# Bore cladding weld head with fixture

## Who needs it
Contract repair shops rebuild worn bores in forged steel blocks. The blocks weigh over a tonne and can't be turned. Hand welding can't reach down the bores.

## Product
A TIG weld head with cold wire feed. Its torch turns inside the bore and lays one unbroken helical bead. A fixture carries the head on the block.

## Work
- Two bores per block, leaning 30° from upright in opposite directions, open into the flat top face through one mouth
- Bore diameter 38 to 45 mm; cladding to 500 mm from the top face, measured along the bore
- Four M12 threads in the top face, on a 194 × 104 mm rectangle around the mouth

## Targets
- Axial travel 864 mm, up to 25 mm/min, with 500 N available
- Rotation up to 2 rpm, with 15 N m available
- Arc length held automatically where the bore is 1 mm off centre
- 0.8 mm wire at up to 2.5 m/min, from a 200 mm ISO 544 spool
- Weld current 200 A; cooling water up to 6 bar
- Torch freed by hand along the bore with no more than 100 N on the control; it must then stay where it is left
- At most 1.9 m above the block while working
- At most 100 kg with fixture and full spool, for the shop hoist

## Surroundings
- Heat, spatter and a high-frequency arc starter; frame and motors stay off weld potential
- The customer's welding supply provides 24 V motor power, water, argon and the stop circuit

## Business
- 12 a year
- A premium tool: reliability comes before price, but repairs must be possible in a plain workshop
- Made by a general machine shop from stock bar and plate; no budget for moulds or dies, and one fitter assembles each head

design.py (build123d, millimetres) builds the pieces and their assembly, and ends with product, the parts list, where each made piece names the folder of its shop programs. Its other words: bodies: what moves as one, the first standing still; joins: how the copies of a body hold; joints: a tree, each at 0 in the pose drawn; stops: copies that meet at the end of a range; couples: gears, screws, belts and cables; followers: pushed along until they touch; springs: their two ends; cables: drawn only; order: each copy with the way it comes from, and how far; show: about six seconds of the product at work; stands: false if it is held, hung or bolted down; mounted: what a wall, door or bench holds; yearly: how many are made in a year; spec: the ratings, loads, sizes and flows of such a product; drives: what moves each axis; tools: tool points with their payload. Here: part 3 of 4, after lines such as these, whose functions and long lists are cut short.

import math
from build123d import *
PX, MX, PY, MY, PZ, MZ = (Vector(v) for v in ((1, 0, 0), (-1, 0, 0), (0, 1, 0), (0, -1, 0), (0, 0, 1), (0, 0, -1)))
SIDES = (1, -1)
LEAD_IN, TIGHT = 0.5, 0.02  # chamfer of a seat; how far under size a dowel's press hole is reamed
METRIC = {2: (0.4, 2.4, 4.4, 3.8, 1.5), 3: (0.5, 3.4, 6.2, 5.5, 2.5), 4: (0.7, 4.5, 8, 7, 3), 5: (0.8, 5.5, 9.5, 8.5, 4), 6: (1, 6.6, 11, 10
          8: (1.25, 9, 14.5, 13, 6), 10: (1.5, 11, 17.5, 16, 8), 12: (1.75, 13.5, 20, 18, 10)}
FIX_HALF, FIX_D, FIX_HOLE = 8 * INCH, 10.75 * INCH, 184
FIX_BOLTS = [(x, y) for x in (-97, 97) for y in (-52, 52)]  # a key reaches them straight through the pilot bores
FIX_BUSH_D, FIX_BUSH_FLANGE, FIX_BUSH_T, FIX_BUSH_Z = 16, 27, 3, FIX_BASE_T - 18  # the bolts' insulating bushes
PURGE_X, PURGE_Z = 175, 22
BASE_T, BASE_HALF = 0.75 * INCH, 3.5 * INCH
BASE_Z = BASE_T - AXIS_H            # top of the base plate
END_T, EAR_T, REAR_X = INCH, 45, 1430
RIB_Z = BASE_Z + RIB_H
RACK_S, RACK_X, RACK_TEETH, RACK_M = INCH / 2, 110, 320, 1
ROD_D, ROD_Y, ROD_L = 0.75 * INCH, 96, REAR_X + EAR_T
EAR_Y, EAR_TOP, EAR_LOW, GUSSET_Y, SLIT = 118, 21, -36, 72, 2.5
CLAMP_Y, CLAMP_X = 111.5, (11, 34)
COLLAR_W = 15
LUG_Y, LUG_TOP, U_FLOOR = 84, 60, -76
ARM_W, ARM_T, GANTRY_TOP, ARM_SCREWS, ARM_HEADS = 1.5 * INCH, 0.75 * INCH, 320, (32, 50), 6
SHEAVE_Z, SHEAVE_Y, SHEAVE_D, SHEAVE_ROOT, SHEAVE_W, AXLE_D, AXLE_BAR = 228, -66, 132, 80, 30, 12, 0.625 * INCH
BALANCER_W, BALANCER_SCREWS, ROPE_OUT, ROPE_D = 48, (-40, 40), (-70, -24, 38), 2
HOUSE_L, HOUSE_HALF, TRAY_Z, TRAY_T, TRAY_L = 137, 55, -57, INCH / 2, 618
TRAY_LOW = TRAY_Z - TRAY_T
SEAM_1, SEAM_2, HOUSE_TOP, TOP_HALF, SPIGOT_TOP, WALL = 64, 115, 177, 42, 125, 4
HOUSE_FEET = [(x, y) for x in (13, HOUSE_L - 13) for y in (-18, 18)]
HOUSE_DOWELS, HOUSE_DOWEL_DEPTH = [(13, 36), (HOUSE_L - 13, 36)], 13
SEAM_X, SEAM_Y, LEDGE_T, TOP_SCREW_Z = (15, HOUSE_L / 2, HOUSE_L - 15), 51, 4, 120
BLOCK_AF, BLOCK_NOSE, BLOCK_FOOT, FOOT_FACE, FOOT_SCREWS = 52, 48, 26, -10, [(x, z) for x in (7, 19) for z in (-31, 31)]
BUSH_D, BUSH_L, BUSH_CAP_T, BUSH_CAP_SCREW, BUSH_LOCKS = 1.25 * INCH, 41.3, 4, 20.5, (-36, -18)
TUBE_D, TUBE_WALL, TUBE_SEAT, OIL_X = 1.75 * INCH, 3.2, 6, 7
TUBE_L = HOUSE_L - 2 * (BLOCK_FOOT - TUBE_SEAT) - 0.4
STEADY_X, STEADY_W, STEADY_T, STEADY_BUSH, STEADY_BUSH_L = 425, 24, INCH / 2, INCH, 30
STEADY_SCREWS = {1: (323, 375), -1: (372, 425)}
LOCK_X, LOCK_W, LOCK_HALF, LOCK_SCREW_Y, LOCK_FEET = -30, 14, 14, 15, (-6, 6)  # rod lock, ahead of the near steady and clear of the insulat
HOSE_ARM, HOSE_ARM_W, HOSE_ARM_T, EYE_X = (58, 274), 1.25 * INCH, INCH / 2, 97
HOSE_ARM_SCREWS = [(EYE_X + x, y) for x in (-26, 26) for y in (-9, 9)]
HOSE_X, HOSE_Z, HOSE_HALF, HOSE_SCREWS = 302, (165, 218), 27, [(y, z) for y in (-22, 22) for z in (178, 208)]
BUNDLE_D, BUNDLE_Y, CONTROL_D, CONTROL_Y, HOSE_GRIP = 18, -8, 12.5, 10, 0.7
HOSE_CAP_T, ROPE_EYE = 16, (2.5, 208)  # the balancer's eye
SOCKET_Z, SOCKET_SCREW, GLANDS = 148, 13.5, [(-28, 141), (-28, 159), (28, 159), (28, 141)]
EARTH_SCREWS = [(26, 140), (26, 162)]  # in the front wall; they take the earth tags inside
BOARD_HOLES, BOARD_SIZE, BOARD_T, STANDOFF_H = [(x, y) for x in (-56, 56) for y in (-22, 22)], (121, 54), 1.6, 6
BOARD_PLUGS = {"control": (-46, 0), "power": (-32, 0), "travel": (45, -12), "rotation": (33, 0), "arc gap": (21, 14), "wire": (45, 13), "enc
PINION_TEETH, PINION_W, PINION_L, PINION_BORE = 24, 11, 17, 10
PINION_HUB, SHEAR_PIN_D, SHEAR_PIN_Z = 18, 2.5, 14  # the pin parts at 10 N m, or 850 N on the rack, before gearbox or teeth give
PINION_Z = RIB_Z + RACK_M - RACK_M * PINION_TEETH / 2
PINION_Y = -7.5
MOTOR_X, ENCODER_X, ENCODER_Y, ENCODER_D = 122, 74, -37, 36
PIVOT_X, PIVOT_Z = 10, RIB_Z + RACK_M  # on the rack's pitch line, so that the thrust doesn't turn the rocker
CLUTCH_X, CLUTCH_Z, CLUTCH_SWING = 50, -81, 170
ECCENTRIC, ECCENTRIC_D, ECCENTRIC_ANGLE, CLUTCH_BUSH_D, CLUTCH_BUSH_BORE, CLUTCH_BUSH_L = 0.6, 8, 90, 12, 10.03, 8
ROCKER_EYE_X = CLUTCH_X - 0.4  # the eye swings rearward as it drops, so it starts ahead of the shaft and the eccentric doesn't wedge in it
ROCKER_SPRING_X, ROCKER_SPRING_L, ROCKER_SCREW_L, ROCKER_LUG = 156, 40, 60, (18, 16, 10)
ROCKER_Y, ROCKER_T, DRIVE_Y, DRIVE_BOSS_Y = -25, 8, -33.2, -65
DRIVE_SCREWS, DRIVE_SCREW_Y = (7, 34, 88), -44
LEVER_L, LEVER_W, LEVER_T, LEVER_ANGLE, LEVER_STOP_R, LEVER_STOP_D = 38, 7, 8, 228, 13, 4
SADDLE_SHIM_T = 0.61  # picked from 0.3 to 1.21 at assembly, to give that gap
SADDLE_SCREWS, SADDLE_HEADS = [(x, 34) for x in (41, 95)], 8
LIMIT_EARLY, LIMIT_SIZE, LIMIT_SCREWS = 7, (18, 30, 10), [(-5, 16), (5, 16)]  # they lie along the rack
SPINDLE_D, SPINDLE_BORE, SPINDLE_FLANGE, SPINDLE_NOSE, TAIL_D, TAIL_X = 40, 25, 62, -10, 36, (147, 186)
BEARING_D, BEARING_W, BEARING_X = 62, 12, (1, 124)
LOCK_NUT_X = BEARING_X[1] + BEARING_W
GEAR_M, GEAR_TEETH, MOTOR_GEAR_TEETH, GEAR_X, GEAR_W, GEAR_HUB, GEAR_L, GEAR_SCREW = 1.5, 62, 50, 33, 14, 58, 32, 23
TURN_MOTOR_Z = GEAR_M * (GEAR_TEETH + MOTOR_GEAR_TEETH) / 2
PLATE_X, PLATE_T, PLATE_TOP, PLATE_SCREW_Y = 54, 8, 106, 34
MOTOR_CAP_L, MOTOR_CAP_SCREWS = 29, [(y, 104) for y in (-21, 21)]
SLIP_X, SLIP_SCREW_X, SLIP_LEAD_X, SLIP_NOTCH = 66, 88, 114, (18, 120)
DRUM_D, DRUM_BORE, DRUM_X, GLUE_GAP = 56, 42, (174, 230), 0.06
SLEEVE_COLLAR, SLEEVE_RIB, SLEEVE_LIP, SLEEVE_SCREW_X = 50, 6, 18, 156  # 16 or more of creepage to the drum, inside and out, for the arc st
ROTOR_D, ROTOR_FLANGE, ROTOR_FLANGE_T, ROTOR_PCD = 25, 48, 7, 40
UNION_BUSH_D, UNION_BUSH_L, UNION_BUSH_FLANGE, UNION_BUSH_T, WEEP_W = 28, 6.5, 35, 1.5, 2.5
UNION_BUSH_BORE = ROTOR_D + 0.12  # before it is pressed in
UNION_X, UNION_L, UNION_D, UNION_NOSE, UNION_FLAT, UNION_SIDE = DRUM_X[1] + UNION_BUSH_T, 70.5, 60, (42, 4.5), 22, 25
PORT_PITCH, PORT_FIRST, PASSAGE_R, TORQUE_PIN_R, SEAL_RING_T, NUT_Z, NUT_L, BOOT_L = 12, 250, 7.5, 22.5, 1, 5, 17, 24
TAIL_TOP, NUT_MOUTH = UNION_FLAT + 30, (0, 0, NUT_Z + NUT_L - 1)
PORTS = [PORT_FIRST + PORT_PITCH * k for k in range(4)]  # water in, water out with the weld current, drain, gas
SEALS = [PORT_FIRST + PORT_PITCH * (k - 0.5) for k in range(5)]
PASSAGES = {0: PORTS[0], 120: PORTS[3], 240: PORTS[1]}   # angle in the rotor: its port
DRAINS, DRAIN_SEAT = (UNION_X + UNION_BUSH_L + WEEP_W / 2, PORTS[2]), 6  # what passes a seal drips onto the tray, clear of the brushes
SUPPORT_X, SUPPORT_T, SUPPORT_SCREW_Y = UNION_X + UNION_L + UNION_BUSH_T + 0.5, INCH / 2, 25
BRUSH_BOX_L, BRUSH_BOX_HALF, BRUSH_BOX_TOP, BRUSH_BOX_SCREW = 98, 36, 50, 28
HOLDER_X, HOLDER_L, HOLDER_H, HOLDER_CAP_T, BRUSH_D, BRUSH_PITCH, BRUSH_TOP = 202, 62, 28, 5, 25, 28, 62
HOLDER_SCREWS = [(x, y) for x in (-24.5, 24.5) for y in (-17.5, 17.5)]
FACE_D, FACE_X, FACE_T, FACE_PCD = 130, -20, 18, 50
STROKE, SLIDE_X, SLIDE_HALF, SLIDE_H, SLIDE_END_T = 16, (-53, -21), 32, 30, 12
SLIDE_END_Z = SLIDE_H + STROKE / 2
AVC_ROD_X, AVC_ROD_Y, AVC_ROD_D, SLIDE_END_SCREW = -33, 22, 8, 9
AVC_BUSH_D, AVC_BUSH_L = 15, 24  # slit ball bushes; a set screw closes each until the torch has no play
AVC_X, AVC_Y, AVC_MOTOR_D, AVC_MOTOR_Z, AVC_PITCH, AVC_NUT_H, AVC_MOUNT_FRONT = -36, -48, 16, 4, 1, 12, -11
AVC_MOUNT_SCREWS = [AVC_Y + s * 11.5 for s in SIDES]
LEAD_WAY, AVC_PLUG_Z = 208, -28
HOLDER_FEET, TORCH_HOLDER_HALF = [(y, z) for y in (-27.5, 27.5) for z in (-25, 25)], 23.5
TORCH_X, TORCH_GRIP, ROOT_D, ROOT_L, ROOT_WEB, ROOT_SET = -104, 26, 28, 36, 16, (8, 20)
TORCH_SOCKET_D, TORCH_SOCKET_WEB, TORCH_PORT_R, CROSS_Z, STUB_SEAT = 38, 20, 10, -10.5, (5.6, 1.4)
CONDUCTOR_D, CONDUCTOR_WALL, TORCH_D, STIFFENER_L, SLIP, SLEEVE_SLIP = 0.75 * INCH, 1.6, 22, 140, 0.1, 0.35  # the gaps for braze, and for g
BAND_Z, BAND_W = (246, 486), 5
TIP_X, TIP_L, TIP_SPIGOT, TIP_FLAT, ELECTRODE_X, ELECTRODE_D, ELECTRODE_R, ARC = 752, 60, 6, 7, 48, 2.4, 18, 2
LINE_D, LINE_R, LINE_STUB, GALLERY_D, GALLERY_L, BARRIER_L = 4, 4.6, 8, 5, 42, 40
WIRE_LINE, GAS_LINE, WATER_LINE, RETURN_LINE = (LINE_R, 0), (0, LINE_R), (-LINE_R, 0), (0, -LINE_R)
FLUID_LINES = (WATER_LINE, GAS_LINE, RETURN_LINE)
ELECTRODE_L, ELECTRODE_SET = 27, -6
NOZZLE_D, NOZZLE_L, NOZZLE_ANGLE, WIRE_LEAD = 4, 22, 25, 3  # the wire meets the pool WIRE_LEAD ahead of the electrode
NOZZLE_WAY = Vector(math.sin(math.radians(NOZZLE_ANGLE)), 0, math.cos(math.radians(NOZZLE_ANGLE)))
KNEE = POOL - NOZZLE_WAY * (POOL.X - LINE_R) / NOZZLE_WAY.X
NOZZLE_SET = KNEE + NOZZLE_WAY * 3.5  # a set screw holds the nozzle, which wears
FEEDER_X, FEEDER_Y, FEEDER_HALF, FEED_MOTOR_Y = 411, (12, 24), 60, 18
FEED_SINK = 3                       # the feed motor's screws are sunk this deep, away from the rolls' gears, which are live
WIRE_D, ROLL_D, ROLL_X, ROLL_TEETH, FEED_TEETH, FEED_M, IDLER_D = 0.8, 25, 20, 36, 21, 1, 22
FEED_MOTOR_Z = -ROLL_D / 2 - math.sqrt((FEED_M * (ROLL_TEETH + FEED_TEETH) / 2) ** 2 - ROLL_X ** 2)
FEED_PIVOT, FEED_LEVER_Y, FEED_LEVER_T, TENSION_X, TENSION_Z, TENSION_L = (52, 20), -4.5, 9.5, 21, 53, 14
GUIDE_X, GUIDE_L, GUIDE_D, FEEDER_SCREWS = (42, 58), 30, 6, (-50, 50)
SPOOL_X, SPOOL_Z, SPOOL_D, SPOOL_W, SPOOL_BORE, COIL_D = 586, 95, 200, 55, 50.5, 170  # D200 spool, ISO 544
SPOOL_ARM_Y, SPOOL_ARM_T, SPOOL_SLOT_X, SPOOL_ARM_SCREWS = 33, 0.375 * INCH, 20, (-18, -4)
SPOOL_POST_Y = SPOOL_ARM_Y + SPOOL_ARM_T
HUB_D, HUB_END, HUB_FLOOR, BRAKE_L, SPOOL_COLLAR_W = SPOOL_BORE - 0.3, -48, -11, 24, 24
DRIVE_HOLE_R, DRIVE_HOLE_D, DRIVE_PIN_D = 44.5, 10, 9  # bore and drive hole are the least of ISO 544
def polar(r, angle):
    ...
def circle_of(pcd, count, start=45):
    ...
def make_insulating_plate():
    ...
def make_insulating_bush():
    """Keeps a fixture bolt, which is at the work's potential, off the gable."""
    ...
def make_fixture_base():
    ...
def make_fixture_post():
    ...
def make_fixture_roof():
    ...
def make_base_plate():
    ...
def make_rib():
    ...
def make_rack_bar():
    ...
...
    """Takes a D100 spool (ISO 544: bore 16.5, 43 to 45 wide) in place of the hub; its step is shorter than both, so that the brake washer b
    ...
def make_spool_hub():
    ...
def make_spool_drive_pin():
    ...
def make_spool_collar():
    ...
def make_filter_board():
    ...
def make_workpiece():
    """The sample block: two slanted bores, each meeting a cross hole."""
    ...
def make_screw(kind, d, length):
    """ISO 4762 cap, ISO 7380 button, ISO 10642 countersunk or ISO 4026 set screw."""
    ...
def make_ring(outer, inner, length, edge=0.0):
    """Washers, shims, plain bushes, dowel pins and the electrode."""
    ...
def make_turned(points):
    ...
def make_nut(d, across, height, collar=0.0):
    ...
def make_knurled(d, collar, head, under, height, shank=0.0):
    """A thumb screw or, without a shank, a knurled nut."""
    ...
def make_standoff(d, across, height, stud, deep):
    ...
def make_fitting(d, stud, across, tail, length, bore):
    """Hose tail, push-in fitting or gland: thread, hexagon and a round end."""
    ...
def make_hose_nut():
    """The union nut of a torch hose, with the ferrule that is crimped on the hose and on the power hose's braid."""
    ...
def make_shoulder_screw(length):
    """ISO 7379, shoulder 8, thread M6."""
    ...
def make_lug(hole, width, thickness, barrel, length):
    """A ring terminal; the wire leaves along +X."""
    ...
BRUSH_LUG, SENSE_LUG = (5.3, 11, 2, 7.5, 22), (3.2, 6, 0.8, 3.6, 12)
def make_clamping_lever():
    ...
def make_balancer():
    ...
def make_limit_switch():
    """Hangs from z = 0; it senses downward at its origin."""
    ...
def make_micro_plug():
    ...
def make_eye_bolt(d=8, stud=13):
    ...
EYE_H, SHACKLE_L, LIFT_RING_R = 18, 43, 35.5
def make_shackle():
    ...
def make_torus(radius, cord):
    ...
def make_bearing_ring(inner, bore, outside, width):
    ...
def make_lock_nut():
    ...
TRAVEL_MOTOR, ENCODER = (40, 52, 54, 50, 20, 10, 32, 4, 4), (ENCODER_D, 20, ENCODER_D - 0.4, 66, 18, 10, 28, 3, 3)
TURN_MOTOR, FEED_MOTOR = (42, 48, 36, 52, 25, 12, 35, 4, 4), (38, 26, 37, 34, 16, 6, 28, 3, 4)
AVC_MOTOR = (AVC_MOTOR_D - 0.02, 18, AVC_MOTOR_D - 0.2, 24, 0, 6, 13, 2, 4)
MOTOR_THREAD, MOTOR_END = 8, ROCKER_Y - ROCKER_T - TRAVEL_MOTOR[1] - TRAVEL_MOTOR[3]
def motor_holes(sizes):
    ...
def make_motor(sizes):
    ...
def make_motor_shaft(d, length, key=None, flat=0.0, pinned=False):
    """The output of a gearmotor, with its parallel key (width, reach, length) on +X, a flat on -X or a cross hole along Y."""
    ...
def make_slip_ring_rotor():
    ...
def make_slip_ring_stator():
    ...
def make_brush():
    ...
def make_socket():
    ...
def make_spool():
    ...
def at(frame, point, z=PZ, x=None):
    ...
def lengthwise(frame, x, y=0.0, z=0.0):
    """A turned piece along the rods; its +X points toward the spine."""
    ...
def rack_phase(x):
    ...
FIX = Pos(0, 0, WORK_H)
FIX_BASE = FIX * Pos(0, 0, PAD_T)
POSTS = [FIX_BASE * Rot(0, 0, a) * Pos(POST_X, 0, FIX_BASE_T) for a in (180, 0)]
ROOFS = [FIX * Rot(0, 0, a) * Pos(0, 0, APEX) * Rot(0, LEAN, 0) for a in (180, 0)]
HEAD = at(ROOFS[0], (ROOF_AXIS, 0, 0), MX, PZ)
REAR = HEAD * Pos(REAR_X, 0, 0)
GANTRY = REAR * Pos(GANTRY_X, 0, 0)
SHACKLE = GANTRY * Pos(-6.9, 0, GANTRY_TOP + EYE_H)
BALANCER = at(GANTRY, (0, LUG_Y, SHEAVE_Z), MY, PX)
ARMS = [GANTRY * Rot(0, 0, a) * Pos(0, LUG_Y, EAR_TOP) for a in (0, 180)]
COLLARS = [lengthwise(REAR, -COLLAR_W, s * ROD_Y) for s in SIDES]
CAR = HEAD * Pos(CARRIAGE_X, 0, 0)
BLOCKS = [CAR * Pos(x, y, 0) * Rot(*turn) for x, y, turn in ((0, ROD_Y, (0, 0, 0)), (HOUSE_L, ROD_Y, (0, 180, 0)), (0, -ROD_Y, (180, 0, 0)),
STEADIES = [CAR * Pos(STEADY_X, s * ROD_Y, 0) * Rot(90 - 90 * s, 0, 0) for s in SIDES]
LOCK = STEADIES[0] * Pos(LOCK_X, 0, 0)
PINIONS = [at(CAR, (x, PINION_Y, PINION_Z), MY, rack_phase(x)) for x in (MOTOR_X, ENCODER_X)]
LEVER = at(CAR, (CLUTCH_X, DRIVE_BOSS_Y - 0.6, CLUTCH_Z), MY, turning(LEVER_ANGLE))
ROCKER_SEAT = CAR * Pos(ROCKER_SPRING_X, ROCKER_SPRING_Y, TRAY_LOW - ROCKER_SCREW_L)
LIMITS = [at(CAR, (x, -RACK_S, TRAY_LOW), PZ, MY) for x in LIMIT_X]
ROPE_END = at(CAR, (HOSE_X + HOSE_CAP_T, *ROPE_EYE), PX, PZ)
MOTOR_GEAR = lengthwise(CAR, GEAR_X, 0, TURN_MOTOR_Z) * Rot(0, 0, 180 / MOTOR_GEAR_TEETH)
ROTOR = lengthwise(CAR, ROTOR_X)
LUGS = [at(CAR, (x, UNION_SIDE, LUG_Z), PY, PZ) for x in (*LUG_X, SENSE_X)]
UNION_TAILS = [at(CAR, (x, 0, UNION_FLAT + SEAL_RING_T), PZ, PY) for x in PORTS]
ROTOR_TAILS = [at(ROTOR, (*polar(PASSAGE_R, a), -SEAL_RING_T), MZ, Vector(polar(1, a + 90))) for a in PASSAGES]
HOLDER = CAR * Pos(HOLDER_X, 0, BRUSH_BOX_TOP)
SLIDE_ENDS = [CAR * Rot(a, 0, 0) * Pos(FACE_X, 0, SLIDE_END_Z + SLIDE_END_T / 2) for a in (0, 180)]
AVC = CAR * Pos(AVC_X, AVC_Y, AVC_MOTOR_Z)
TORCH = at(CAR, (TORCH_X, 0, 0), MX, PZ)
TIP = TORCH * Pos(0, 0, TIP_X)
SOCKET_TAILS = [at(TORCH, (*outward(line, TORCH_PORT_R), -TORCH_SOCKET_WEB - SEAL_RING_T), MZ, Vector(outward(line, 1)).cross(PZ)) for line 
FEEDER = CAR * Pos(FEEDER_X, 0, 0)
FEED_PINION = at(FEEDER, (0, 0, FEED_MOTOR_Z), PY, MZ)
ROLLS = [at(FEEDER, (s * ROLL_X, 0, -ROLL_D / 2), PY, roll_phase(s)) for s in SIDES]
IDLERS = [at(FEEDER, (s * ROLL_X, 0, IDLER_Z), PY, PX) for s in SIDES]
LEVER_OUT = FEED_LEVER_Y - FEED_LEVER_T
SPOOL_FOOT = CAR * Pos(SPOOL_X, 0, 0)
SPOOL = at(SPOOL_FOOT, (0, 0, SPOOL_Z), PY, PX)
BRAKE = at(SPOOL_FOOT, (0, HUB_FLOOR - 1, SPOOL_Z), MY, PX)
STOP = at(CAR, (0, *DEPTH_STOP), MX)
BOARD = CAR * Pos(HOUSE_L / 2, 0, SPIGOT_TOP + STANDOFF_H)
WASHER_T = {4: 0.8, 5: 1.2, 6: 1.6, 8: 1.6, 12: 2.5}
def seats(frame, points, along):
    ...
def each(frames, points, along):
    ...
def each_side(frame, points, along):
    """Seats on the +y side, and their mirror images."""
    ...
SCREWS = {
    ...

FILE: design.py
    "front plate": ("frame", "Cap", 6, 30, seats(HEAD, [(6.5, *p) for p in END_SCREWS], PX)),
    "rear plate": ("frame", "Cap", 6, 30, seats(REAR, [(END_T - 6.5, *p) for p in END_SCREWS], MX)),
    "rod clamps": ("frame", "Cap", 6, 35, each((HEAD, REAR), [(x, s * CLAMP_Y, EAR_TOP + WASHER_T[6]) for x in CLAMP_X for s in SIDES], MZ)),
    "collars": ("frame", "Set", 6, 8, each(COLLARS, [(-ROD_D / 2 - 8, 0, COLLAR_W / 2)], PX)),
    "gantry feet": ("frame", "Cap", 6, 25, each(ARMS, [(x, ARM_T - ARM_HEADS, z - EAR_TOP) for x, z in GANTRY_SCREWS[:2]], MY)),
    "gantry": ("frame", "Cap", 6, 25, each(ARMS, [(x, ARM_T - ARM_HEADS, z - EAR_TOP) for x, z in GANTRY_SCREWS[2:]], MY)),
    "balancer": ("frame", "Cap", 6, 25, seats(ARMS[0], [(0, ARM_T - ARM_HEADS, SHEAVE_Z + z - EAR_TOP) for z in BALANCER_SCREWS], MY)),
    "drive block": ("carriage", "Cap", 5, 16, seats(CAR, [(x, DRIVE_SCREW_Y, TRAY_Z - 5.5) for x in DRIVE_SCREWS], MZ)),
    "encoder": ("carriage", "Flat", 3, 10, seats(CAR, [(x, DRIVE_Y, z) for x, z in ENCODER_SCREWS], MY)),
    "pivot": ("carriage", "Cap", 5, 20, seats(CAR, [(PIVOT_X, -HOUSE_HALF, PIVOT_Z)], PY)),
    "travel motor": ("rocker", "Flat", 4, 12, seats(CAR, [(MOTOR_X + x, ROCKER_Y, PINION_Z + z) for x, z in circle_of(32, 4)], MY)),
    "limits": ("carriage", "Cap", 3, 12, each(LIMITS, [(*p, 3.5 - LIMIT_SIZE[2]) for p in LIMIT_SCREWS], PZ)),
    "feeder": ("carriage", "Cap", 4, 20, seats(CAR, [(*p, TRAY_LOW + 4.5) for p in FEEDER_FEET], PZ)),
    "clutch lever": ("clutch", "Set", 4, 5, seats(LEVER, [(-9.2, 0, LEVER_T / 2)], PX)),
    **{tag: ("carriage", "Cap", d, length, seats(CAR, [(*p, TRAY_LOW + d + 0.5) for p in points], PZ)) for tag, d, length, points in (
        ("union support", 5, 20, TRAY_UNDER[5][:2]), ("spool post", 5, 20, TRAY_UNDER[5][2:]), ("housing", 6, 16, HOUSE_FEET))},
    "spindle gear": ("spindle", "Flat", 5, 16, seats(CAR, [(GEAR_X + GEAR_SCREW, 0, GEAR_HUB / 2)], MZ)),
    "slip rotor": ("spindle", "Set", 4, 8, seats(CAR, [(SLIP_X + 3.5, 0, SPINDLE_D / 2 + 8)], MZ)),
    "slip stator": ("carriage", "Cap", 4, 16, seats(CAR, [(SLIP_SCREW_X, HOUSE_HALF - 4.5, 0)], MY)),
    "sleeve": ("spindle", "Flat", 4, 12, [at(CAR, (SLEEVE_SCREW_X, 0, s * SLEEVE_COLLAR / 2), PZ * s) for s in SIDES]),
    "union rotor": ("spindle", "Cap", 3, 10, seats(ROTOR, [(*p, ROTOR_FLANGE_T - 3.2) for p in circle_of(ROTOR_PCD, 6, 30)], MZ)),
    "turn motor": ("carriage", "Flat", 4, 12, seats(CAR, [(PLATE_X, y, TURN_MOTOR_Z + z) for y, z in circle_of(35, 4)], PX)),
    "motor gear": ("motor gear", "Set", 4, 6, seats(MOTOR_GEAR, [(-12, 0, 17.4)], PX)),
    "motor plate": ("carriage", "Cap", 4, 50, seats(CAR, [(PLATE_X + PLATE_T / 2, s * PLATE_SCREW_Y, PLATE_TOP) for s in SIDES], MZ)),
    "seam": ("carriage", "Cap", 4, 12, each_side(CAR, [(x, SEAM_Y, SEAM_1 + LEDGE_T) for x in SEAM_X], MZ)),
    "motor cap": ("carriage", "Cap", 3, 30, seats(CAR, [(HOUSE_L + MOTOR_CAP_L - 5.5, *p) for p in MOTOR_CAP_SCREWS], MX)),
    "board": ("carriage", "Button", 3, 6, seats(BOARD, [(*p, BOARD_T) for p in BOARD_HOLES], MZ)),
    "top": ("carriage", "Button", 4, 10, each_side(CAR, [(x, TOP_HALF, TOP_SCREW_Z) for x in SEAM_X], MY)),
    "socket": ("carriage", "Button", 3, 6, seats(CAR, [(HOUSE_L + 2.5, *p) for p in SOCKET_SCREWS], MX)),
    "earth": ("carriage", "Button", 3, 10, seats(CAR, [(0, *p) for p in EARTH_SCREWS], PX)),
    "brush housing": ("carriage", "Cap", 5, 60, seats(CAR, [(HOUSE_L + BRUSH_BOX_L / 2, *p) for p in BRUSH_BOX_SCREWS], MX)),
    "brush holder": ("carriage", "Cap", 4, 45, seats(HOLDER, [(*p, HOLDER_H + HOLDER_CAP_T) for p in HOLDER_SCREWS], MZ)),
    "lugs": ("carriage", "Cap", 5, 12, each(LUGS[:2], [(0, 0, BRUSH_LUG[2] + WASHER_T[5])], MZ)),
    "sense lug": ("carriage", "Button", 3, 6, seats(LUGS[2], [(0, 0, SENSE_LUG[2])], MZ)),
    **{f"bush caps {k}": ("carriage", "Flat", 3, 10, each(BLOCKS[2 * k:2 * k + 2], [(-BLOCK_NOSE - BUSH_CAP_T, 0, s * BUSH_CAP_SCREW) for s in SIDES], PX)) for k in (0, 1)},
    **{f"bush locks {k}": ("carriage", "Set", 4, 10, each(BLOCKS[2 * k:2 * k + 2], [(x, BUSH_D / 2 + 10, 0) for x in BUSH_LOCKS], MY)) for k in (0, 1)},
    "bush blocks": ("carriage", "Cap", 5, 45, each(BLOCKS, [(x, FOOT_FACE, z) for x, z in FOOT_SCREWS], MY)),
    "oil plugs": ("carriage", "Set", 6, 8, each(BLOCKS, [(OIL_X, BLOCK_AF / 2, 0)], MY)),
    "lock plugs": ("carriage", "Button", 4, 8, [seat for frame, s in zip(BLOCKS, (1, -1, -1, 1)) for seat in seats(frame, [(x, 0, s * BLOCK_AF / 2) for x in BUSH_LOCKS], MZ * s)]),
    **{f"steady ring {k}": ("carriage", "Cap", 5, 20, seats(STEADIES[k], [(x, HOUSE_HALF - ROD_Y, 0) for x in (-6, 6)], PY)) for k in (0, 1)},
    "lock feet": ("carriage", "Cap", 5, 20, seats(LOCK, [(0, HOUSE_HALF - ROD_Y, z) for z in LOCK_FEET], PY)),
    "saddle": ("carriage", "Cap", 5, 25, seats(CAR, [(*p, RIB_Z + SADDLE_HEADS) for p in SADDLE_SCREWS], PZ)),
    "steadies": ("carriage", "Cap", 5, 20, [seat for s in SIDES for seat in seats(CAR, [(x, s * (HOUSE_HALF + STEADY_T), TRAY_Z - TRAY_T / 2) for x in STEADY_SCREWS[s]], MY * s)]),
    "hose arm": ("carriage", "Cap", 5, 16, seats(CAR, [(*p, HOUSE_TOP + HOSE_ARM_T - 4) for p in HOSE_ARM_SCREWS], MZ)),
    "hose clamp": ("carriage", "Cap", 4, 25, seats(CAR, [(HOSE_X - 14, y, HOUSE_TOP + HOSE_ARM_T / 2) for y in (BUNDLE_Y, CONTROL_Y)], MX)),
    "clamp cap": ("carriage", "Cap", 4, 25, seats(CAR, [(HOSE_X + HOSE_CAP_T, *p) for p in HOSE_SCREWS], MX)),
    "slide ends": ("spindle", "Cap", 5, 20, seats(CAR, [(FACE_X + FACE_T - 6, *p) for p in SLIDE_END_SCREWS], MX)),
    "motor mount": ("spindle", "Cap", 3, 35, seats(CAR, [(AVC_X + AVC_MOUNT_FRONT, y, 0) for y in AVC_MOUNT_SCREWS], PX)),
    "face plate": ("spindle", "Cap", 4, 12, seats(CAR, [(FACE_X + 4.5, *p) for p in circle_of(FACE_PCD, 4)], PX)),
    "slide rods": ("spindle", "Set", 4, 10, each(SLIDE_ENDS, [(AVC_ROD_X - FACE_X - AVC_ROD_D / 2 - 10, s * AVC_ROD_Y, 0) for s in SIDES], PX)),
    "slide motor": ("spindle", "Cap", 2, 5, seats(AVC, [(*p, 1.8) for p in motor_holes(AVC_MOTOR)], MZ)),
    "torch holder": ("torch", "Cap", 4, 20, seats(CAR, [(SLIDE_X[0] - 12, *p) for p in HOLDER_FEET], PX)),
    "slide bushes": ("torch", "Set", 4, 10, seats(CAR, [(AVC_ROD_X - AVC_BUSH_D / 2 - 10, *p) for p in AVC_BUSHES], PX)),
    "socket plugs": ("torch", "Set", 4, 4, [at(TORCH, (*outward(line, TORCH_SOCKET_D / 2 - 0.4), CROSS_Z), Vector(outward(line, 1))) for line in FLUID_LINES]),
    "torch": ("torch", "Set", 5, 6, seats(TORCH, [(ROOT_D / 2 + 5, 0, z) for z in ROOT_SET], MX)),
    "nozzle": ("torch", "Set", 3, 4, seats(TIP, [(NOZZLE_SET.X, -NOZZLE_D / 2 - 4, NOZZLE_SET.Z)], PY)),
    "electrode": ("torch", "Set", 3, 10, seats(TIP, [(ELECTRODE_SET, 0, ELECTRODE_X + ELECTRODE_D / 2 + 10)], MZ)),
    "feed motor": ("carriage", "Flat", 3, 10, seats(FEEDER, [(x, FEEDER_Y[0] + FEED_SINK, FEED_MOTOR_Z + z) for x, z in circle_of(28, 4)], PY)),
    "feed pinion": ("feed pinion", "Set", 3, 4, seats(FEED_PINION, [(-6.5, 0, 1.5)], PX)),
    "feed levers": ("carriage", "Cap", 4, 35, seats(FEEDER, [(s * FEED_PIVOT[0], LEVER_OUT - 0.1 - WASHER_T[4], FEED_PIVOT[1]) for s in SIDES], PY)),
    "tension": ("carriage", "Cap", 4, 70, seats(FEEDER, [(TENSION_X, FEED_LEVER_Y - FEED_LEVER_T / 2, TENSION_Z)], MX)),
    "spool arm": ("carriage", "Cap", 6, 25, seats(SPOOL_FOOT, [(x, HOUSE_HALF + WASHER_T[6], z) for x, z in SPOOL_ARM_BOLTS], MY)),
    "spool axle": ("carriage", "Cap", 6, 16, seats(SPOOL_FOOT, [(0, SPOOL_POST_Y + WASHER_T[6], SPOOL_Z)], MY)),
    "spool collar": ("spool", "Cap", 4, 10, [seat for s in SIDES for seat in seats(SPOOL, [(0, s * (HUB_D / 2 + 10), -(SPOOL_W + SPOOL_COLLAR_W) / 2)], MY * s)]),
}
STANDARDS = {"Cap": "ISO4762", "Button": "ISO7380", "Flat": "ISO10642", "Set": "ISO4026"}


def screws(kind, d, length):
    screw = make_screw(kind, d, length)
    return [seat * screw for row in SCREWS.values() if row[1:4] == (kind, d, length) for seat in row[4]]


def washers(d, outer, bore, *tags):
    washer = make_ring(outer, bore, WASHER_T[d])
    return [seat * Pos(0, 0, -WASHER_T[d]) * washer for tag in tags for seat in SCREWS[tag][4]]


def copies(places, piece):
    return [place * piece for place in places]


def screw_names(tag):
    size, before = SCREWS[tag][1:4], list(SCREWS)[:list(SCREWS).index(tag)]
    first = sum(len(SCREWS[other][4]) for other in before if SCREWS[other][1:4] == size)
    return ["%s screw M%dx%d-%d" % (*size, first + k + 1) for k in range(len(SCREWS[tag][4]))]


if __name__ == "__main__":
    assembly = Compound(children=[
        Pos(0, 0, 0) * make_workpiece(),  # Workpiece-1
        FIX * make_insulating_plate(),  # Insulating plate-1
        FIX_BASE * make_fixture_base(),  # Fixture base-1
        *copies(POSTS, make_fixture_post()),  # Fixture post

        *copies(ROOFS, make_fixture_roof()),  # Fixture roof
        *copies([FIX_BASE * Pos(*p, FIX_BUSH_Z) for p in FIX_BOLTS], make_insulating_bush()),  # Insulating bush
        at(FIX_BASE, (PURGE_X, FIX_D / 2, PURGE_Z), PY) * make_fitting(10, 10, 17, 14, 48, 5),  # Purge coupling-1
        HEAD * make_front_plate(),  # Front plate-1
        REAR * make_rear_plate(),  # Rear plate-1
        HEAD * Pos(END_T, 0, BASE_Z) * make_base_plate(),  # Base plate-1
        HEAD * Pos(END_T, 0, BASE_Z) * make_rib(),  # Rib-1
        HEAD * Pos(RACK_X, 0, RIB_Z) * make_rack_bar(),  # Rack bar-1
        HEAD * Pos(RACK_X, -RACK_S, RIB_Z) * make_rack(),  # Rack-1
        at(HEAD, (RACK_X, -1.5 * RACK_S, RIB_Z), MY, PX) * make_rack_end_plate(),  # Rack end plate-1
        *copies([lengthwise(HEAD, 0, s * ROD_Y) for s in SIDES], make_guide_rod()),  # Guide rod
        *copies(COLLARS, make_stop_collar()),  # Stop collar
        *copies(ARMS, make_gantry_arm()),  # Gantry arm
        GANTRY * Pos(0, 0, GANTRY_TOP) * make_cross_bar(),  # Cross bar-1
        at(GANTRY, (0, -LUG_Y, SHEAVE_Z), PY) * make_sheave_axle(),  # Sheave axle-1
        at(GANTRY, (0, 0.5 - LUG_Y, SHEAVE_Z), PY) * make_sheave(),  # Sheave-1
        BALANCER * make_balancer(),  # Balancer-1
        GANTRY * Pos(0, 0, GANTRY_TOP) * make_eye_bolt(),  # Gantry eye-1
        SHACKLE * make_shackle(),  # Shackle-1
        at(SHACKLE, (-SHACKLE_L, 13.5, 0), PY) * make_turned([(0, -28), (6, -28, 0.5), (6, 0), (11, 0), (11, 4, 1), (0, 4)]),  # Shackle pin-1
        at(SHACKLE, (7 - SHACKLE_L - LIFT_RING_R, 0, 0), PY) * make_torus(LIFT_RING_R, 5),  # Lifting ring-1
        *copies([lengthwise(HEAD, x, 0, BASE_Z - BASE_T / 2) for x in (END_T - 8, REAR_X - 12)] + [CAR * Pos(*p, TRAY_Z - 8) for p in HOUSE_DOWELS] + [lengthwise(CAR, UNION_X + UNION_L - 8, 0, -TORQUE_PIN_R)], make_ring(6, 0, 20, 0.4)),  # Dowel 6x20
        CAR * Pos(0, 0, TRAY_Z) * make_tray(),  # Tray-1
        CAR * make_main_housing(),  # Main housing-1
        CAR * make_middle_housing(),  # Middle housing-1
        CAR * make_top_housing(),  # Top housing-1
        at(CAR, (HOUSE_L, 0, TURN_MOTOR_Z), PX, PY) * make_motor_cap(),  # Motor cap-1
        CAR * Pos(PLATE_X, 0, TURN_MOTOR_Z) * make_motor_plate(),  # Motor plate-1
        *copies(BLOCKS, make_bush_block()),  # Bush block
        *copies([lengthwise(b, 0.05 - BLOCK_NOSE) for b in BLOCKS], make_ring(BUSH_D, ROD_D + 0.03, BUSH_L, 0.6)),  # Ball bushing
        *copies([at(b, (-BLOCK_NOSE, 0, 0), MX, PZ) for b in BLOCKS], make_bush_cap()),  # Bush cap
        *copies([lengthwise(CAR, (HOUSE_L - TUBE_L) / 2, s * ROD_Y) for s in SIDES], make_sleeve_tube()),  # Sleeve tube
        CAR * Pos(STEADY_X, HOUSE_HALF, 0) * make_near_steady_plate(),  # Near steady plate-1
        CAR * Pos(STEADY_X, -HOUSE_HALF - STEADY_T, 0) * make_far_steady_plate(),  # Far steady plate-1
        *copies(STEADIES, make_steady_ring()),  # Steady ring
        *copies([lengthwise(p, -STEADY_BUSH_L / 2) for p in STEADIES], make_ring(STEADY_BUSH + 0.03, ROD_D + 0.06, STEADY_BUSH_L, 0.5)),  # Steady bush
        LOCK * make_rod_lock(),  # Rod lock-1
        at(LOCK, (0, LOCK_SCREW_Y, LOCK_HALF), PZ, MX) * make_clamping_lever(),  # Lock lever-1
        CAR * Pos(0, 0, RIB_Z) * make_rack_saddle(),  # Rack saddle-1
        CAR * Pos(0, 0, TRAY_LOW - SADDLE_SHIM_T) * make_saddle_shim(),  # Saddle shim-1
        *copies(LIMITS, make_limit_switch()),  # Limit switch
        CAR * Pos(HOSE_ARM[0], 0, HOUSE_TOP) * make_hose_arm(),  # Hose arm-1
        CAR * Pos(HOSE_X, 0, 0) * make_hose_clamp(),  # Hose clamp-1
        CAR * Pos(HOSE_X, 0, 0) * make_hose_clamp_cap(),  # Hose clamp cap-1
        ROPE_END * make_eye_bolt(6, 10),  # Rope eye-1
        CAR * Pos(EYE_X, 0, HOUSE_TOP + HOSE_ARM_T) * make_eye_bolt(),  # Carriage eye-1
        STOP * make_standoff(5, 8, 20, 8, 14),  # Depth stop post-1
        STOP * Pos(0, 0, 20) * make_nut(5, 8, 2.5),  # Depth stop nut-1
        STOP * Pos(0, 0, 31) * make_knurled(5, 8, 12, 6, 11.5, 20),  # Depth stop screw-1
        BOARD * make_filter_board(),  # Filter board-1
        *copies([BOARD * Pos(*p, -STANDOFF_H) for p in BOARD_HOLES], make_standoff(3, 5, STANDOFF_H, 6, 5)),  # Board standoff
        at(CAR, (HOUSE_L, 0, SOCKET_Z), PX, PY) * make_socket(),  # Control socket-1
        lengthwise(CAR, HOUSE_L, 0, SOCKET_Z) * make_turned([(25.6, 7), (31, 7, 1), (31, 22), (27, 22), (27, 30), (32, 30, 1), (32, 52, 2), (18, 52), (18, 62), (CONTROL_D, 62), (CONTROL_D, 50), (0, 50), (0, 20), (25.6, 20)]),  # Control plug-1
        *copies([lengthwise(CAR, HOUSE_L, *p) for p in GLANDS], make_fitting(10, 6, 13, 12, 17, 5.2)),  # Cable gland
        CAR * make_drive_block(),  # Drive block-1
        CAR * Pos(0, ROCKER_Y, 0) * make_rocker(),  # Rocker-1
        ROCKER_SEAT * make_rocker_spring(),  # Rocker spring-1
        at(ROCKER_SEAT, (0, 0, 0), MZ) * make_shoulder_screw(ROCKER_SCREW_L),  # Rocker screw-1
        *copies([at(CAR, p, PY) for p in ((CLUTCH_X, DRIVE_BOSS_Y + 0.2, CLUTCH_Z), (CLUTCH_X, DRIVE_Y - CLUTCH_FLANGE_T - CLUTCH_BUSH_L - 0.2, CLUTCH_Z), (ROCKER_EYE_X, ROCKER_Y - ROCKER_T, ROCKER_EYE_Z))], make_ring(CLUTCH_BUSH_D + 0.03, CLUTCH_BUSH_BORE, CLUTCH_BUSH_L, 0.2)),  # Clutch bush
        at(CAR, (PIVOT_X, DRIVE_Y - 10, PIVOT_Z), PY) * make_pivot_pin(),  # Pivot pin-1
        at(CAR, (CLUTCH_X, DRIVE_Y, CLUTCH_Z), MY, PX) * make_clutch_shaft(),  # Clutch shaft-1
        LEVER * make_clutch_lever(),  # Clutch lever-1
        LEVER * Pos(0, 0, -0.55) * make_ring(20, 10.5, 0.5),  # Clutch washer-1
        *copies([at(CAR, (x, DRIVE_BOSS_Y + 6, z), MY) for x, z in LEVER_STOPS], make_ring(LEVER_STOP_D, 0, 12, 0.4)),  # Lever stop pin
        *copies(PINIONS, make_rack_pinion()),  # Rack pinion
        *copies([at(p, (0, -PINION_HUB / 2, SHEAR_PIN_Z), PY) for p in PINIONS], make_ring(SHEAR_PIN_D + 0.06, 0, PINION_HUB, 0.2)),  # Shear pin
        at(CAR, (MOTOR_X, ROCKER_Y - ROCKER_T, PINION_Z), PY, PX) * make_motor(TRAVEL_MOTOR),  # Travel motor-1
        at(CAR, (MOTOR_X, MOTOR_END, PINION_Z), MY) * make_turned([(0, 10), (12, 10), (12, 0), (19, 0), (19, 4), (15, 4), (15, 6), (18, 6, 0.5), (18, 14, 0.5), (15, 14), (15, 16), (16, 16), (16, 26, 1), (10, 26), (8, 32), (0, 32)]),  # Motor plug-1
        at(CAR, (MOTOR_X, ROCKER_Y - ROCKER_T, PINION_Z), PY, rack_phase(MOTOR_X)) * make_motor_shaft(PINION_BORE, PINION_Y - ROCKER_Y + ROCKER_T, pinned=True),  # Travel motor shaft-1
        at(CAR, (ENCODER_X, ENCODER_Y, PINION_Z), PY, MX) * make_motor(ENCODER),  # Travel encoder-1
        at(CAR, (ENCODER_X, ENCODER_Y, PINION_Z), PY, rack_phase(ENCODER_X)) * make_motor_shaft(PINION_BORE, PINION_Y - ENCODER_Y, pinned=True),  # Travel encoder shaft-1
        lengthwise(CAR, 0) * make_spindle(),  # Spindle-1
        *copies([lengthwise(CAR, x) for x in BEARING_X], make_bearing_ring(False, SPINDLE_D, BEARING_D, BEARING_W)),  # Spindle bearing outer
        *copies([lengthwise(CAR, x) for x in BEARING_X], make_bearing_ring(True, SPINDLE_D, BEARING_D, BEARING_W)),  # Spindle bearing inner
        lengthwise(CAR, LOCK_NUT_X) * make_lock_nut(),  # Spindle nut-1
        lengthwise(CAR, GEAR_X) * make_spindle_gear(),  # Spindle gear-1
        MOTOR_GEAR * make_motor_gear(),  # Motor gear-1
        at(CAR, (PLATE_X + PLATE_T, 0, TURN_MOTOR_Z), MX, PZ) * make_motor(TURN_MOTOR),  # Rotation motor-1
        at(MOTOR_GEAR, (0, 0, PLATE_X + PLATE_T - GEAR_X), MZ, PX) * make_motor_shaft(12, PLATE_X + PLATE_T - GEAR_X, (4, 7.5, 18)),  # Rotation motor shaft-1
        lengthwise(CAR, SLIP_X) * make_slip_ring_rotor(),  # Slip ring rotor-1
        lengthwise(CAR, SLIP_X) * make_slip_ring_stator(),  # Slip ring stator-1
        lengthwise(CAR, TAIL_X[0]) * make_insulating_sleeve(),  # Insulating sleeve-1
        lengthwise(CAR, DRUM_X[0]) * make_current_drum(),  # Current drum-1
        ROTOR * make_union_rotor(),  # Union rotor-1
        *copies(ROTOR_TAILS, make_fitting(6, 7, 9, 6, NUT_Z + 6, 3)),  # Rotor hose tail
        lengthwise(CAR, UNION_X) * make_union_body(),  # Union body-1
        *copies([lengthwise(CAR, UNION_X), at(CAR, (UNION_X + UNION_L, 0, 0), MX)], make_turned([(UNION_BUSH_BORE, -UNION_BUSH_T), (UNION_BUSH_FLANGE, -UNION_BUSH_T), (UNION_BUSH_FLANGE, 0), (UNION_BUSH_D + 0.03, 0), (UNION_BUSH_D + 0.03, UNION_BUSH_L, LEAD_IN), (UNION_BUSH_BORE, UNION_BUSH_L)])),  # Union bush
        *copies([at(CAR, (x, 0, DRAIN_SEAT - UNION_D / 2), MZ) for x in DRAINS], make_drain_tube()),  # Drain tube
        *copies([lengthwise(CAR, x) for x in SEALS], make_torus(ROTOR_D / 2 + 1, 2)),  # Union O-ring
        *copies(UNION_TAILS, make_fitting(6, 7, 9, 7, TAIL_TOP - UNION_FLAT - SEAL_RING_T, 3.5)),  # Union hose tail
        *copies([CAR * Pos(x, 0, TAIL_TOP - 8) for x in PORTS[:2]], make_ring(10.5, 6.75, BOOT_L, 0.5)),  # Hose boot
        CAR * Pos(SUPPORT_X, 0, 0) * make_union_support(),  # Union support-1
        lengthwise(CAR, SUPPORT_X, 0, -TORQUE_PIN_R) * make_ring(10.04, 5.96, 12, 0.3),  # Torque bush-1
        lengthwise(CAR, SUPPORT_X + SUPPORT_T) * make_fitting(6, 12.5, 10, 10, 18, 4),  # Liner fitting-1
        CAR * Pos(HOUSE_L, 0, 0) * make_brush_housing(),  # Brush housing-1
        HOLDER * make_brush_holder(),  # Brush holder-1
        HOLDER * Pos(0, 0, HOLDER_H) * make_brush_cap(),  # Brush cap-1
        *copies([CAR * Pos(HOLDER_X + s * BRUSH_PITCH / 2, 0, 0) for s in SIDES], make_brush()),  # Current brush
        *copies([CAR * Pos(HOLDER_X + s * BRUSH_PITCH / 2, 0, BRUSH_TOP) for s in SIDES], make_brush_spring()),  # Brush spring
        *copies(LUGS[:2], make_lug(*BRUSH_LUG)),  # Brush lug
        LUGS[2] * make_lug(*SENSE_LUG),  # Sense lug-1
        lengthwise(CAR, FACE_X) * make_face_plate(),  # Face plate-1
        *copies(SLIDE_ENDS, make_slide_end()),  # Slide end
        *copies([CAR * Pos(AVC_ROD_X, s * AVC_ROD_Y, -SLIDE_END_Z - SLIDE_END_T) for s in SIDES], make_ring(AVC_ROD_D - 0.01, 0, 2 * (SLIDE_END_Z + SLIDE_END_T), LEAD_IN)),  # Slide rod
        CAR * make_slide(),  # Slide-1
        *copies([CAR * Pos(AVC_ROD_X, y, z - AVC_BUSH_L / 2) for y, z in AVC_BUSHES], make_ring(AVC_BUSH_D, AVC_ROD_D, AVC_BUSH_L, 0.3)),  # Slide bush
        CAR * Pos(AVC_X, AVC_Y, SLIDE_H - AVC_NUT_H) * make_slide_nut(),  # Slide nut-1
        AVC * make_slide_motor_mount(),  # Slide motor mount-1
        AVC * make_motor(AVC_MOTOR),  # Slide motor-1
        AVC * Pos(AVC_MOTOR_D / 2, 0, AVC_PLUG_Z) * make_micro_plug(),  # Slide motor plug-1
        AVC * make_motor_shaft(6, 36),  # Slide lead screw-1
        CAR * Pos(TORCH_X, 0, 0) * make_torch_holder(),  # Torch holder-1
        TORCH * make_torch_socket(),  # Torch socket-1
        *copies([TORCH * Pos(*line, -STUB_SEAT[1] / 2) for line in FLUID_LINES], make_torus(LINE_D / 2 + 0.5, 1)),  # Stub O-ring
        *copies(SOCKET_TAILS, make_fitting(6, 7, 9, 6, NUT_Z + 6, 3)),  # Socket hose tail
        *copies([tail * Pos(0, 0, NUT_Z) for tail in ROTOR_TAILS + SOCKET_TAILS], make_hose_nut()),  # Hose nut
        *copies([tail * Pos(0, 0, -SEAL_RING_T) for tail in ROTOR_TAILS + SOCKET_TAILS + UNION_TAILS], make_ring(9, 6.1, SEAL_RING_T)),  # Sealing ring
        TORCH * make_torch_root(),  # Torch root-1
        TORCH * Pos(0, 0, ROOT_WEB) * make_torch_conductor(),  # Torch conductor-1
        *copies([TORCH * Pos(*p, -LINE_STUB) for p in (GAS_LINE, WIRE_LINE)], make_feed_tube()),  # Feed tube
        TORCH * Pos(*WATER_LINE, -LINE_STUB) * make_water_tube(),  # Water tube-1
        TORCH * Pos(*RETURN_LINE, -LINE_STUB) * make_return_stub(),  # Return stub-1
        TORCH * Pos(0, 0, ROOT_L) * make_torch_sleeve(),  # Torch sleeve-1
        TORCH * Pos(0, 0, ROOT_L) * make_torch_stiffener(),  # Torch stiffener-1
        *copies([TORCH * Pos(0, 0, z) for z in BAND_Z], make_ring(TORCH_D + 1.2, TORCH_D, BAND_W)),  # Sleeve band
        TIP * Pos(0, 0, TIP_SPIGOT - BARRIER_L) * make_ring(TORCH_D, CONDUCTOR_D + SLEEVE_SLIP, BARRIER_L, 0.3),  # Heat barrier-1
        TIP * make_torch_head(),  # Torch head-1
        at(TIP, KNEE + NOZZLE_WAY * 1.2, NOZZLE_WAY) * make_turned([(2.5, 0), (NOZZLE_D, 0, 0.3), (NOZZLE_D, NOZZLE_L, 0.8), (1.2, NOZZLE_L), (1.2, 9), (2.5, 8)]),  # Wire nozzle-1
        at(TIP, (TIP_FLAT, 0, ELECTRODE_X), PX) * make_turned([(5.4, -6), (8, -6, 0.5), (8, 0), (12, 0), (11, 6.5), (8, 6.5), (5.4, 0)]),  # Gas cup-1
        at(TIP, (ELECTRODE_R, 0, ELECTRODE_X), MX) * make_turned([(0, 0), (0.4, 0), (ELECTRODE_D, 3), (ELECTRODE_D, ELECTRODE_L), (0, ELECTRODE_L)]),  # Electrode-1
        FEEDER * Pos(0, sum(FEEDER_Y) / 2, TRAY_Z) * make_feeder_foot(),  # Feeder foot-1
        *copies(SCREWS["feeder"][4], make_turned([(4.2, 0), (10, 0), (10, -2), (6.4, -2), (6.4, -8), (4.2, -8)])),  # Feeder bush
        FEEDER * make_feeder_body(),  # Feeder body-1
        at(FEEDER, (0, FEED_MOTOR_Y, FEED_MOTOR_Z), MY, PX) * make_motor(FEED_MOTOR),  # Feed motor-1
        at(FEEDER, (0, FEED_MOTOR_Y, FEED_MOTOR_Z), MY, MZ) * make_motor_shaft(6, FEED_MOTOR_Y + 2, flat=2.5),  # Feed motor shaft-1
        FEED_PINION * make_feed_pinion(),  # Feed pinion-1
        *copies(ROLLS, make_feed_roll()),  # Feed roll
        *copies([r * Pos(0, 0, -2) for r in ROLLS], make_ring(12.03, 8.03, 12, 0.3)),  # Sintered bush
        *copies([at(r, (0, 0, -4), MZ) for r in ROLLS], make_shoulder_screw(16)),  # Roll shoulder screw
        *copies([FEEDER * Pos(0, FEED_LEVER_Y - FEED_LEVER_T / 2, 0) * Rot(0, 0, a) for a in (0, 180)], make_feed_lever()),  # Feed lever
        *copies([at(FEEDER, (s * FEED_PIVOT[0], FEEDER_Y[0], FEED_PIVOT[1]), MY) for s in SIDES], make_lever_post()),  # Lever post
        *copies([i * Pos(0, 0, LEVER_OUT) for i in IDLERS], make_idler_pin()),  # Idler pin
        *copies([i * Pos(0, 0, FEED_LEVER_Y) for i in IDLERS], make_ring(11, 8.1, 1)),  # Idler shim
        *copies([i * Pos(0, 0, -3.5) for i in IDLERS], make_bearing_ring(False, 8, IDLER_D, 7)),  # Idler outer
        *copies([i * Pos(0, 0, -3.5) for i in IDLERS], make_bearing_ring(True, 8, IDLER_D, 7)),  # Idler inner
        *copies([at(FEEDER, (s * (GUIDE_X[1] + 5), 0, 0), MX * s) for s in SIDES], make_wire_guide()),  # Wire guide
        SCREWS["tension"][4][0] * Pos(0, 0, -2 * TENSION_X - TENSION_L) * make_tension_spring(),  # Tension spring-1
        at(SCREWS["tension"][4][0], (0, 0, -2 * TENSION_X - TENSION_L), MZ) * make_knurled(4, 8, 16, 5.2, 9.2),  # Tension nut-1
        SPOOL_FOOT * make_spool_post(),  # Spool post-1
        SPOOL_FOOT * Pos(0, SPOOL_ARM_Y, 0) * make_spool_arm(),  # Spool arm-1
        at(SPOOL, (0, 0, SPOOL_ARM_Y), MZ) * make_spool_axle(),  # Spool axle-1
        SPOOL * make_spool_hub(),  # Spool hub-1
        SPOOL * Pos(0, DRIVE_HOLE_R, SPOOL_W / 2) * make_spool_drive_pin(),  # Spool drive pin-1
        *copies([at(SPOOL, (0, 0, SPOOL_ARM_Y), MZ), SPOOL * Pos(0, 0, HUB_FLOOR - 1)], make_turned([(16.03, 0), (24, 0), (24, 1), (18.02, 1), (18.02, 12, 0.5), (16.03, 12)])),  # Hub bush
        BRAKE * make_ring(24, 8.4, 2),  # Brake washer-1
        BRAKE * Pos(0, 0, 2) * make_brake_spring(),  # Brake spring-1
        BRAKE * Pos(0, 0, 2 + BRAKE_L) * make_ring(16, 8.4, WASHER_T[8]),  # Washer M8-1
        BRAKE * Pos(0, 0, 2 + BRAKE_L + WASHER_T[8]) * make_nut(8, 13, 6.8, 2.4),  # Brake nut-1
        SPOOL * make_spool(),  # Spool-1
        SPOOL * Pos(0, 0, 3 - SPOOL_W / 2) * make_ring(COIL_D, 104, SPOOL_W - 7),  # Wire coil-1
        SPOOL * Pos(0, 0, -SPOOL_W / 2 - SPOOL_COLLAR_W) * make_spool_collar(),  # Spool collar-1
        *washers(4, 9, 4.3, "feed levers"),  # Washer M4
        *washers(6, 12, 6.4, "rod clamps", "spool arm"),  # Washer M6
        *washers(6, 18, 6.4, "spool axle"),  # Large washer M6
        *washers(5, 9.2, 5.1, "lugs"),  # Spring washer M5
        *washers(12, 24, 13, "fixture"),  # Washer M12
        *screws("Button", 3, 6),  # Button screw M3x6
        *screws("Button", 3, 10),  # Button screw M3x10
        *screws("Button", 4, 8),  # Button screw M4x8
        *screws("Button", 4, 10),  # Button screw M4x10
        *screws("Cap", 2, 5),  # Cap screw M2x5
        *screws("Cap", 3, 10),  # Cap screw M3x10
        *screws("Cap", 3, 12),  # Cap screw M3x12
        *screws("Cap", 3, 30),  # Cap screw M3x30
        *screws("Cap", 3, 35),  # Cap screw M3x35
        *screws("Cap", 4, 10),  # Cap screw M4x10
        *screws("Cap", 4, 12),  # Cap screw M4x12
        *screws("Cap", 4, 16),  # Cap screw M4x16
        *screws("Cap", 4, 20),  # Cap screw M4x20
        *screws("Cap", 4, 25),  # Cap screw M4x25
        *screws("Cap", 4, 35),  # Cap screw M4x35
        *screws("Cap", 4, 45),  # Cap screw M4x45
        *screws("Cap", 4, 50),  # Cap screw M4x50
        *screws("Cap", 4, 70),  # Cap screw M4x70
        *screws("Cap", 5, 12),  # Cap screw M5x12
        *screws("Cap", 5, 16),  # Cap screw M5x16
        *screws("Cap", 5, 20),  # Cap screw M5x20
        *screws("Cap", 5, 25),  # Cap screw M5x25
        *screws("Cap", 5, 45),  # Cap screw M5x45
        *screws("Cap", 5, 60),  # Cap screw M5x60
        *screws("Cap", 6, 16),  # Cap screw M6x16
        *screws("Cap", 6, 25),  # Cap screw M6x25
        *screws("Cap", 6, 30),  # Cap screw M6x30
        *screws("Cap", 6, 35),  # Cap screw M6x35
        *screws("Cap", 8, 40),  # Cap screw M8x40
        *screws("Cap", 12, 80),  # Cap screw M12x80
        *screws("Flat", 3, 10),  # Flat screw M3x10
        *screws("Flat", 4, 12),  # Flat screw M4x12
        *screws("Flat", 5, 16),  # Flat screw M5x16
        *screws("Set", 3, 4),  # Set screw M3x4
        *screws("Set", 3, 10),  # Set screw M3x10
        *screws("Set", 4, 4),  # Set screw M4x4
        *screws("Set", 4, 5),  # Set screw M4x5
        *screws("Set", 4, 6),  # Set screw M4x6
        *screws("Set", 4, 8),  # Set screw M4x8
        *screws("Set", 4, 10),  # Set screw M4x10
        *screws("Set", 5, 6),  # Set screw M5x6
        *screws("Set", 6, 8),  # Set screw M6x8
    ])


# ================================================================ the product
def world(frame, point):
    return list((frame * Pos(*point)).position)


def way(direction, frame=HEAD):
    return [round(v, 9) for v in (frame * Pos(direction)).position - frame.position]


def named(name, *numbers):
    return [f"{name}-{k}" for k in numbers or (1,)]


def ones(*names):
    return [f"{name}-1" for name in names]


def put(names, side=None, travel=None, frame=HEAD, **more):
    """A step of the order: names come from that side."""
    names = names if isinstance(names, list) else [names if names[0] == "@" or names[-1].isdigit() and "-" in names else names + "-1"]
    return [{"put": names, **({"from": way(side, frame), "travel": travel} if side is not None else {}), **more}]


def screw_in(*tags, washer=None):
    """The steps that drive these screws, one step for each tag and direction."""
    steps = {}
    for tag in tags:
        for name, seat in zip(screw_names(tag), SCREWS[tag][4]):
            steps.setdefault((tag, *(round(v, 6) for v in way(PZ, seat))), []).append(name)
    return [{"put": names, "from": list(side), "travel": SCREWS[tag][3] + 2 * SCREWS[tag][2] + 8} for (tag, *side), names in steps.items()]


def group(name, *steps):
    return [{"group": name, "steps": [step for part in steps for step in part]}]


def made(material, finish, *names):
    return {name: {"folder": name.lower().replace(" ", "_"), "material": material, "finish": finish} for name in names}


def bought(what, material, finish, grams, *threads):
    return {"bought": what, "material": material, "finish": finish, "grams": grams, **({"threads": list(threads)} if threads else {})}


def thread(male, d, start, end, pitch=None):
    point = lambda p: list(p) if isinstance(p, tuple) else [0, 0, p]
    return {"male": male, "d": d, "pitch": pitch or METRIC[d][0], "from": point(start), "to": point(end)}


def motor(name, output, what, sizes, grams, shaft_grams, finish="dark grey paint"):
    holes = [thread(False, sizes[7], (*p, 0), (*p, -MOTOR_THREAD)) for p in motor_holes(sizes)]
    return {name: bought(what, "steel", finish, grams, *holes), output: bought(what, "steel C45", "steel", shaft_grams)}

def hinge(name, on, moves, frame, point, axis, **more):
    return {"name": name, "type": "hinge", "on": on, "moves": moves, "at": world(frame, point), "axis": way(axis), **more}


def cable(d, finish, *runs):
    """runs: (body, frame, [(point, direction), ...])"""
    return {"d": d, "finish": finish, "through": [[body, world(frame, p), way(Vector(v).normalized(), frame)] for body, frame, points in runs for p, v in points]}


def over_sheave(r, aside):
    """From the supply across the end of the spine, clear of the tray's path, and over the sheave at radius r."""
    wrap = [(polar(r, angle), polar(1, angle + 90)) for angle in (0, 30, 60, 90)]
    return ("frame", GANTRY, [((-130, 155 + aside, -425), (0.5, -0.35, 1)), ((-60, 100 + aside, -290), (0.55, -0.7, 1)), ((14, aside - 10, -175), (0.45, -1.2, 1)), ((31, aside - 104, -60), (0.05, -0.1, 1)),
                              *[((x, SHEAVE_Y, SHEAVE_Z + z), (dx, 0, dz)) for (x, z), (dx, dz) in wrap]])


def through_clamp(y):
    return [((HOSE_X + 135, 2 * y - 25, 281), (-1, 0.2, -0.03)), ((HOSE_X + 61, y - 8, 279), (-1, 0.25, -0.03)), ((HOSE_X + 18, y - 2, 261), (-1, 0.15, -1)),
            *[((HOSE_X, y, z), MZ) for z in HOSE_Z[::-1]]]


def spindle_hose(finish, k):
    """From a nut on the union rotor down the spindle to its fellow on the torch socket."""
    lane = passage(list(PASSAGES)[k])
    return cable(6, finish, ("spindle", ROTOR_TAILS[k], [(NUT_MOUTH, PZ)]), ("spindle", CAR, [((SPINDLE_NOSE + 10, *lane), MX)]), ("torch", SOCKET_TAILS[k], [(NUT_MOUTH, MZ)]))


def rolled(length, d):
    """The turn of a wheel of diameter d over this length."""
    return round(math.degrees(2 * length / d))


def plug(name, z):
    return HOUSE_L / 2 + BOARD_PLUGS[name][0], BOARD_PLUGS[name][1], z


def passage(angle):
    x, y = polar(PASSAGE_R, angle)
    return y, -x


ALUMINIUM, BLACK, STAINLESS, LAMINATE = "aluminium 6061-T6", "#17181c anodised aluminium", "stainless steel 303", "phenolic laminate"
PALE, BOARD_TOP, BOARD_UNDER = "#d9d8b4 plastic", SPIGOT_TOP + STANDOFF_H + 11, SPIGOT_TOP + STANDOFF_H - 9
ANGULAR, SLIP_RING, WIRE_SPOOL = "sealed angular contact ball bearing 7908, 40 x 62 x 12", "through-bore slip ring, bore 40, 6 ways, 2 A, with a Hall index switch", "D200 spool with 5 kg of 0.8 mm stainless welding wire"

PIECES = {
    "Workpiece": {**bought("sample workpiece, forged steel block", "steel", "#4a4c4a steel", 1230000), "prop": True},
    **made(ALUMINIUM, "aluminium", "Fixture base", "Fixture post", "Fixture roof", "Rack bar", "Feed lever", "Spool collar"),
    **made(ALUMINIUM, BLACK, "Front plate", "Rear plate", "Base plate", "Rib", "Gantry arm", "Cross bar", "Tray", "Main housing", "Middle housing", "Top housing",
           "Motor plate", "Bush block", "Bush cap", "Sleeve tube", "Near steady plate", "Far steady plate", "Steady ring", "Hose arm", "Hose clamp",
           "Hose clamp cap", "Drive block", "Rocker", "Face plate", "Slide end", "Slide", "Slide motor mount", "Spool post", "Spool arm", "Spool hub", "Stop collar", "Rod lock"),
    **made(STAINLESS, "stainless steel", "Rack", "Sheave axle", "Pivot pin", "Clutch shaft", "Clutch lever", "Rack pinion", "Spindle", "Motor gear",
           "Lever post", "Idler pin", "Spool axle", "Spool drive pin"),
    **made("stainless steel 304", "stainless steel", "Rack end plate", "Brush spring", "Tension spring", "Brake spring", "Feed tube", "Water tube", "Return stub", "Drain tube", "Saddle shim"),
    **made("spring steel", "blackened steel", "Rocker spring"),
    **made("hardened shaft steel", "chrome", "Guide rod"),
    **made("tool steel O1", "steel", "Feed roll"),
    **made("brass C360", "brass", "Union rotor", "Union body", "Wire guide", "Torch root", "Torch socket"),
    **made("phosphor bronze", "bronze", "Slide nut"),
    **made("copper", "copper", "Current drum", "Torch conductor", "Torch head"),
    **made("acetal (POM)", "black plastic", "Sheave", "Brush housing", "Rack saddle", "Motor cap", "Feed pinion"),
    **made(LAMINATE, "#8a5a32 plastic", "Insulating plate", "Insulating bush", "Spindle gear", "Insulating sleeve"),
    **made(LAMINATE, "black plastic", "Brush holder"),
    **made(LAMINATE, "#6b5a2c plastic", "Torch sleeve"),
    **made(LAMINATE, PALE, "Union support", "Torch holder", "Brush cap", "Torch stiffener", "Feeder foot", "Feeder body"),
    **made("FR4", "green", "Filter board"),
    **motor("Travel motor", "Travel motor shaft", "DC servo gearmotor 24 V 15 W, planetary gearbox 9400:1, 7 N m, 11 N m peak, tachometer and holding brake, shaft 10 cross-drilled", TRAVEL_MOTOR, 720, 22),
    **motor("Travel encoder", "Travel encoder shaft", "incremental shaft encoder 36 mm, 5 V, shaft 10 cross-drilled", ENCODER, 170, 24),
    **motor("Rotation motor", "Rotation motor shaft", "DC servo gearmotor 24 V 20 W, planetary gearbox 1200:1, 13 N m, encoder", TURN_MOTOR, 690, 35),
    **motor("Slide motor", "Slide lead screw", "DC servo gearmotor 16 mm, 24 V 4.5 W, 29:1, threaded shaft M6, encoder", AVC_MOTOR, 48, 10, "steel"),
    **motor("Feed motor", "Feed motor shaft", "DC servo gearmotor 24 V 10 W, gearbox 55:1, 1 N m, tachometer", FEED_MOTOR, 300, 7),
    "Slip ring rotor": bought(SLIP_RING, "aluminium", "aluminium", 70, thread(False, 4, (-28, 0, 3.5), (-20, 0, 3.5))),
    "Slip ring stator": bought(SLIP_RING, "aluminium", "black plastic", 130, thread(False, 4, (0, 40, SLIP_SCREW_X - SLIP_X), (0, 32, SLIP_SCREW_X - SLIP_X))),
    "Spindle bearing outer": bought(ANGULAR, "bearing steel", "ground steel", 75), "Spindle bearing inner": bought(ANGULAR, "bearing steel", "ground steel", 40),
    "Idler outer": {"bought": "BEARING 608"}, "Idler inner": {"bought": "BEARING 608"},
    "Spindle nut": bought("bearing lock nut KM8, M40 x 1.5, self-locking", "steel", "steel", 85, thread(False, SPINDLE_D, 0, 9, 1.5)),
    "Ball bushing": bought("linear ball bush 19.05 x 31.75 x 41.3 with wipers, 860 N", "bearing steel", "ground steel", 95),
    "Steady bush": bought("linear plain bush 19.05 x 25.4 x 30, aluminium with PTFE liner", "aluminium", "aluminium", 18),
    "Sintered bush": bought("sintered bush 8 x 12 x 12", "sintered bronze", "bronze", 5),
    "Slide bush": bought("linear ball bush 8 x 15 x 24, slit for adjustable clearance, 274 N", "bearing steel", "ground steel", 16),
    "Clutch bush": bought("wrapped composite bush 10 x 12 x 8", "mild steel strip with sintered bronze and PTFE lining", "tin-plated steel", 2.1),
    "Union bush": bought("flanged plain bush 25 x 28 x 8, flange 35, acetal", "acetal (POM)", "grey plastic", 2),
    "Torque bush": bought("rubber bush 6 x 10 x 12", "rubber NBR", "black rubber", 0.8),
    "Feeder bush": bought("insulating shoulder bush M4, 4.2 x 6.4 x 8, flange 10", "PA6-GF30", "black plastic", 0.3),
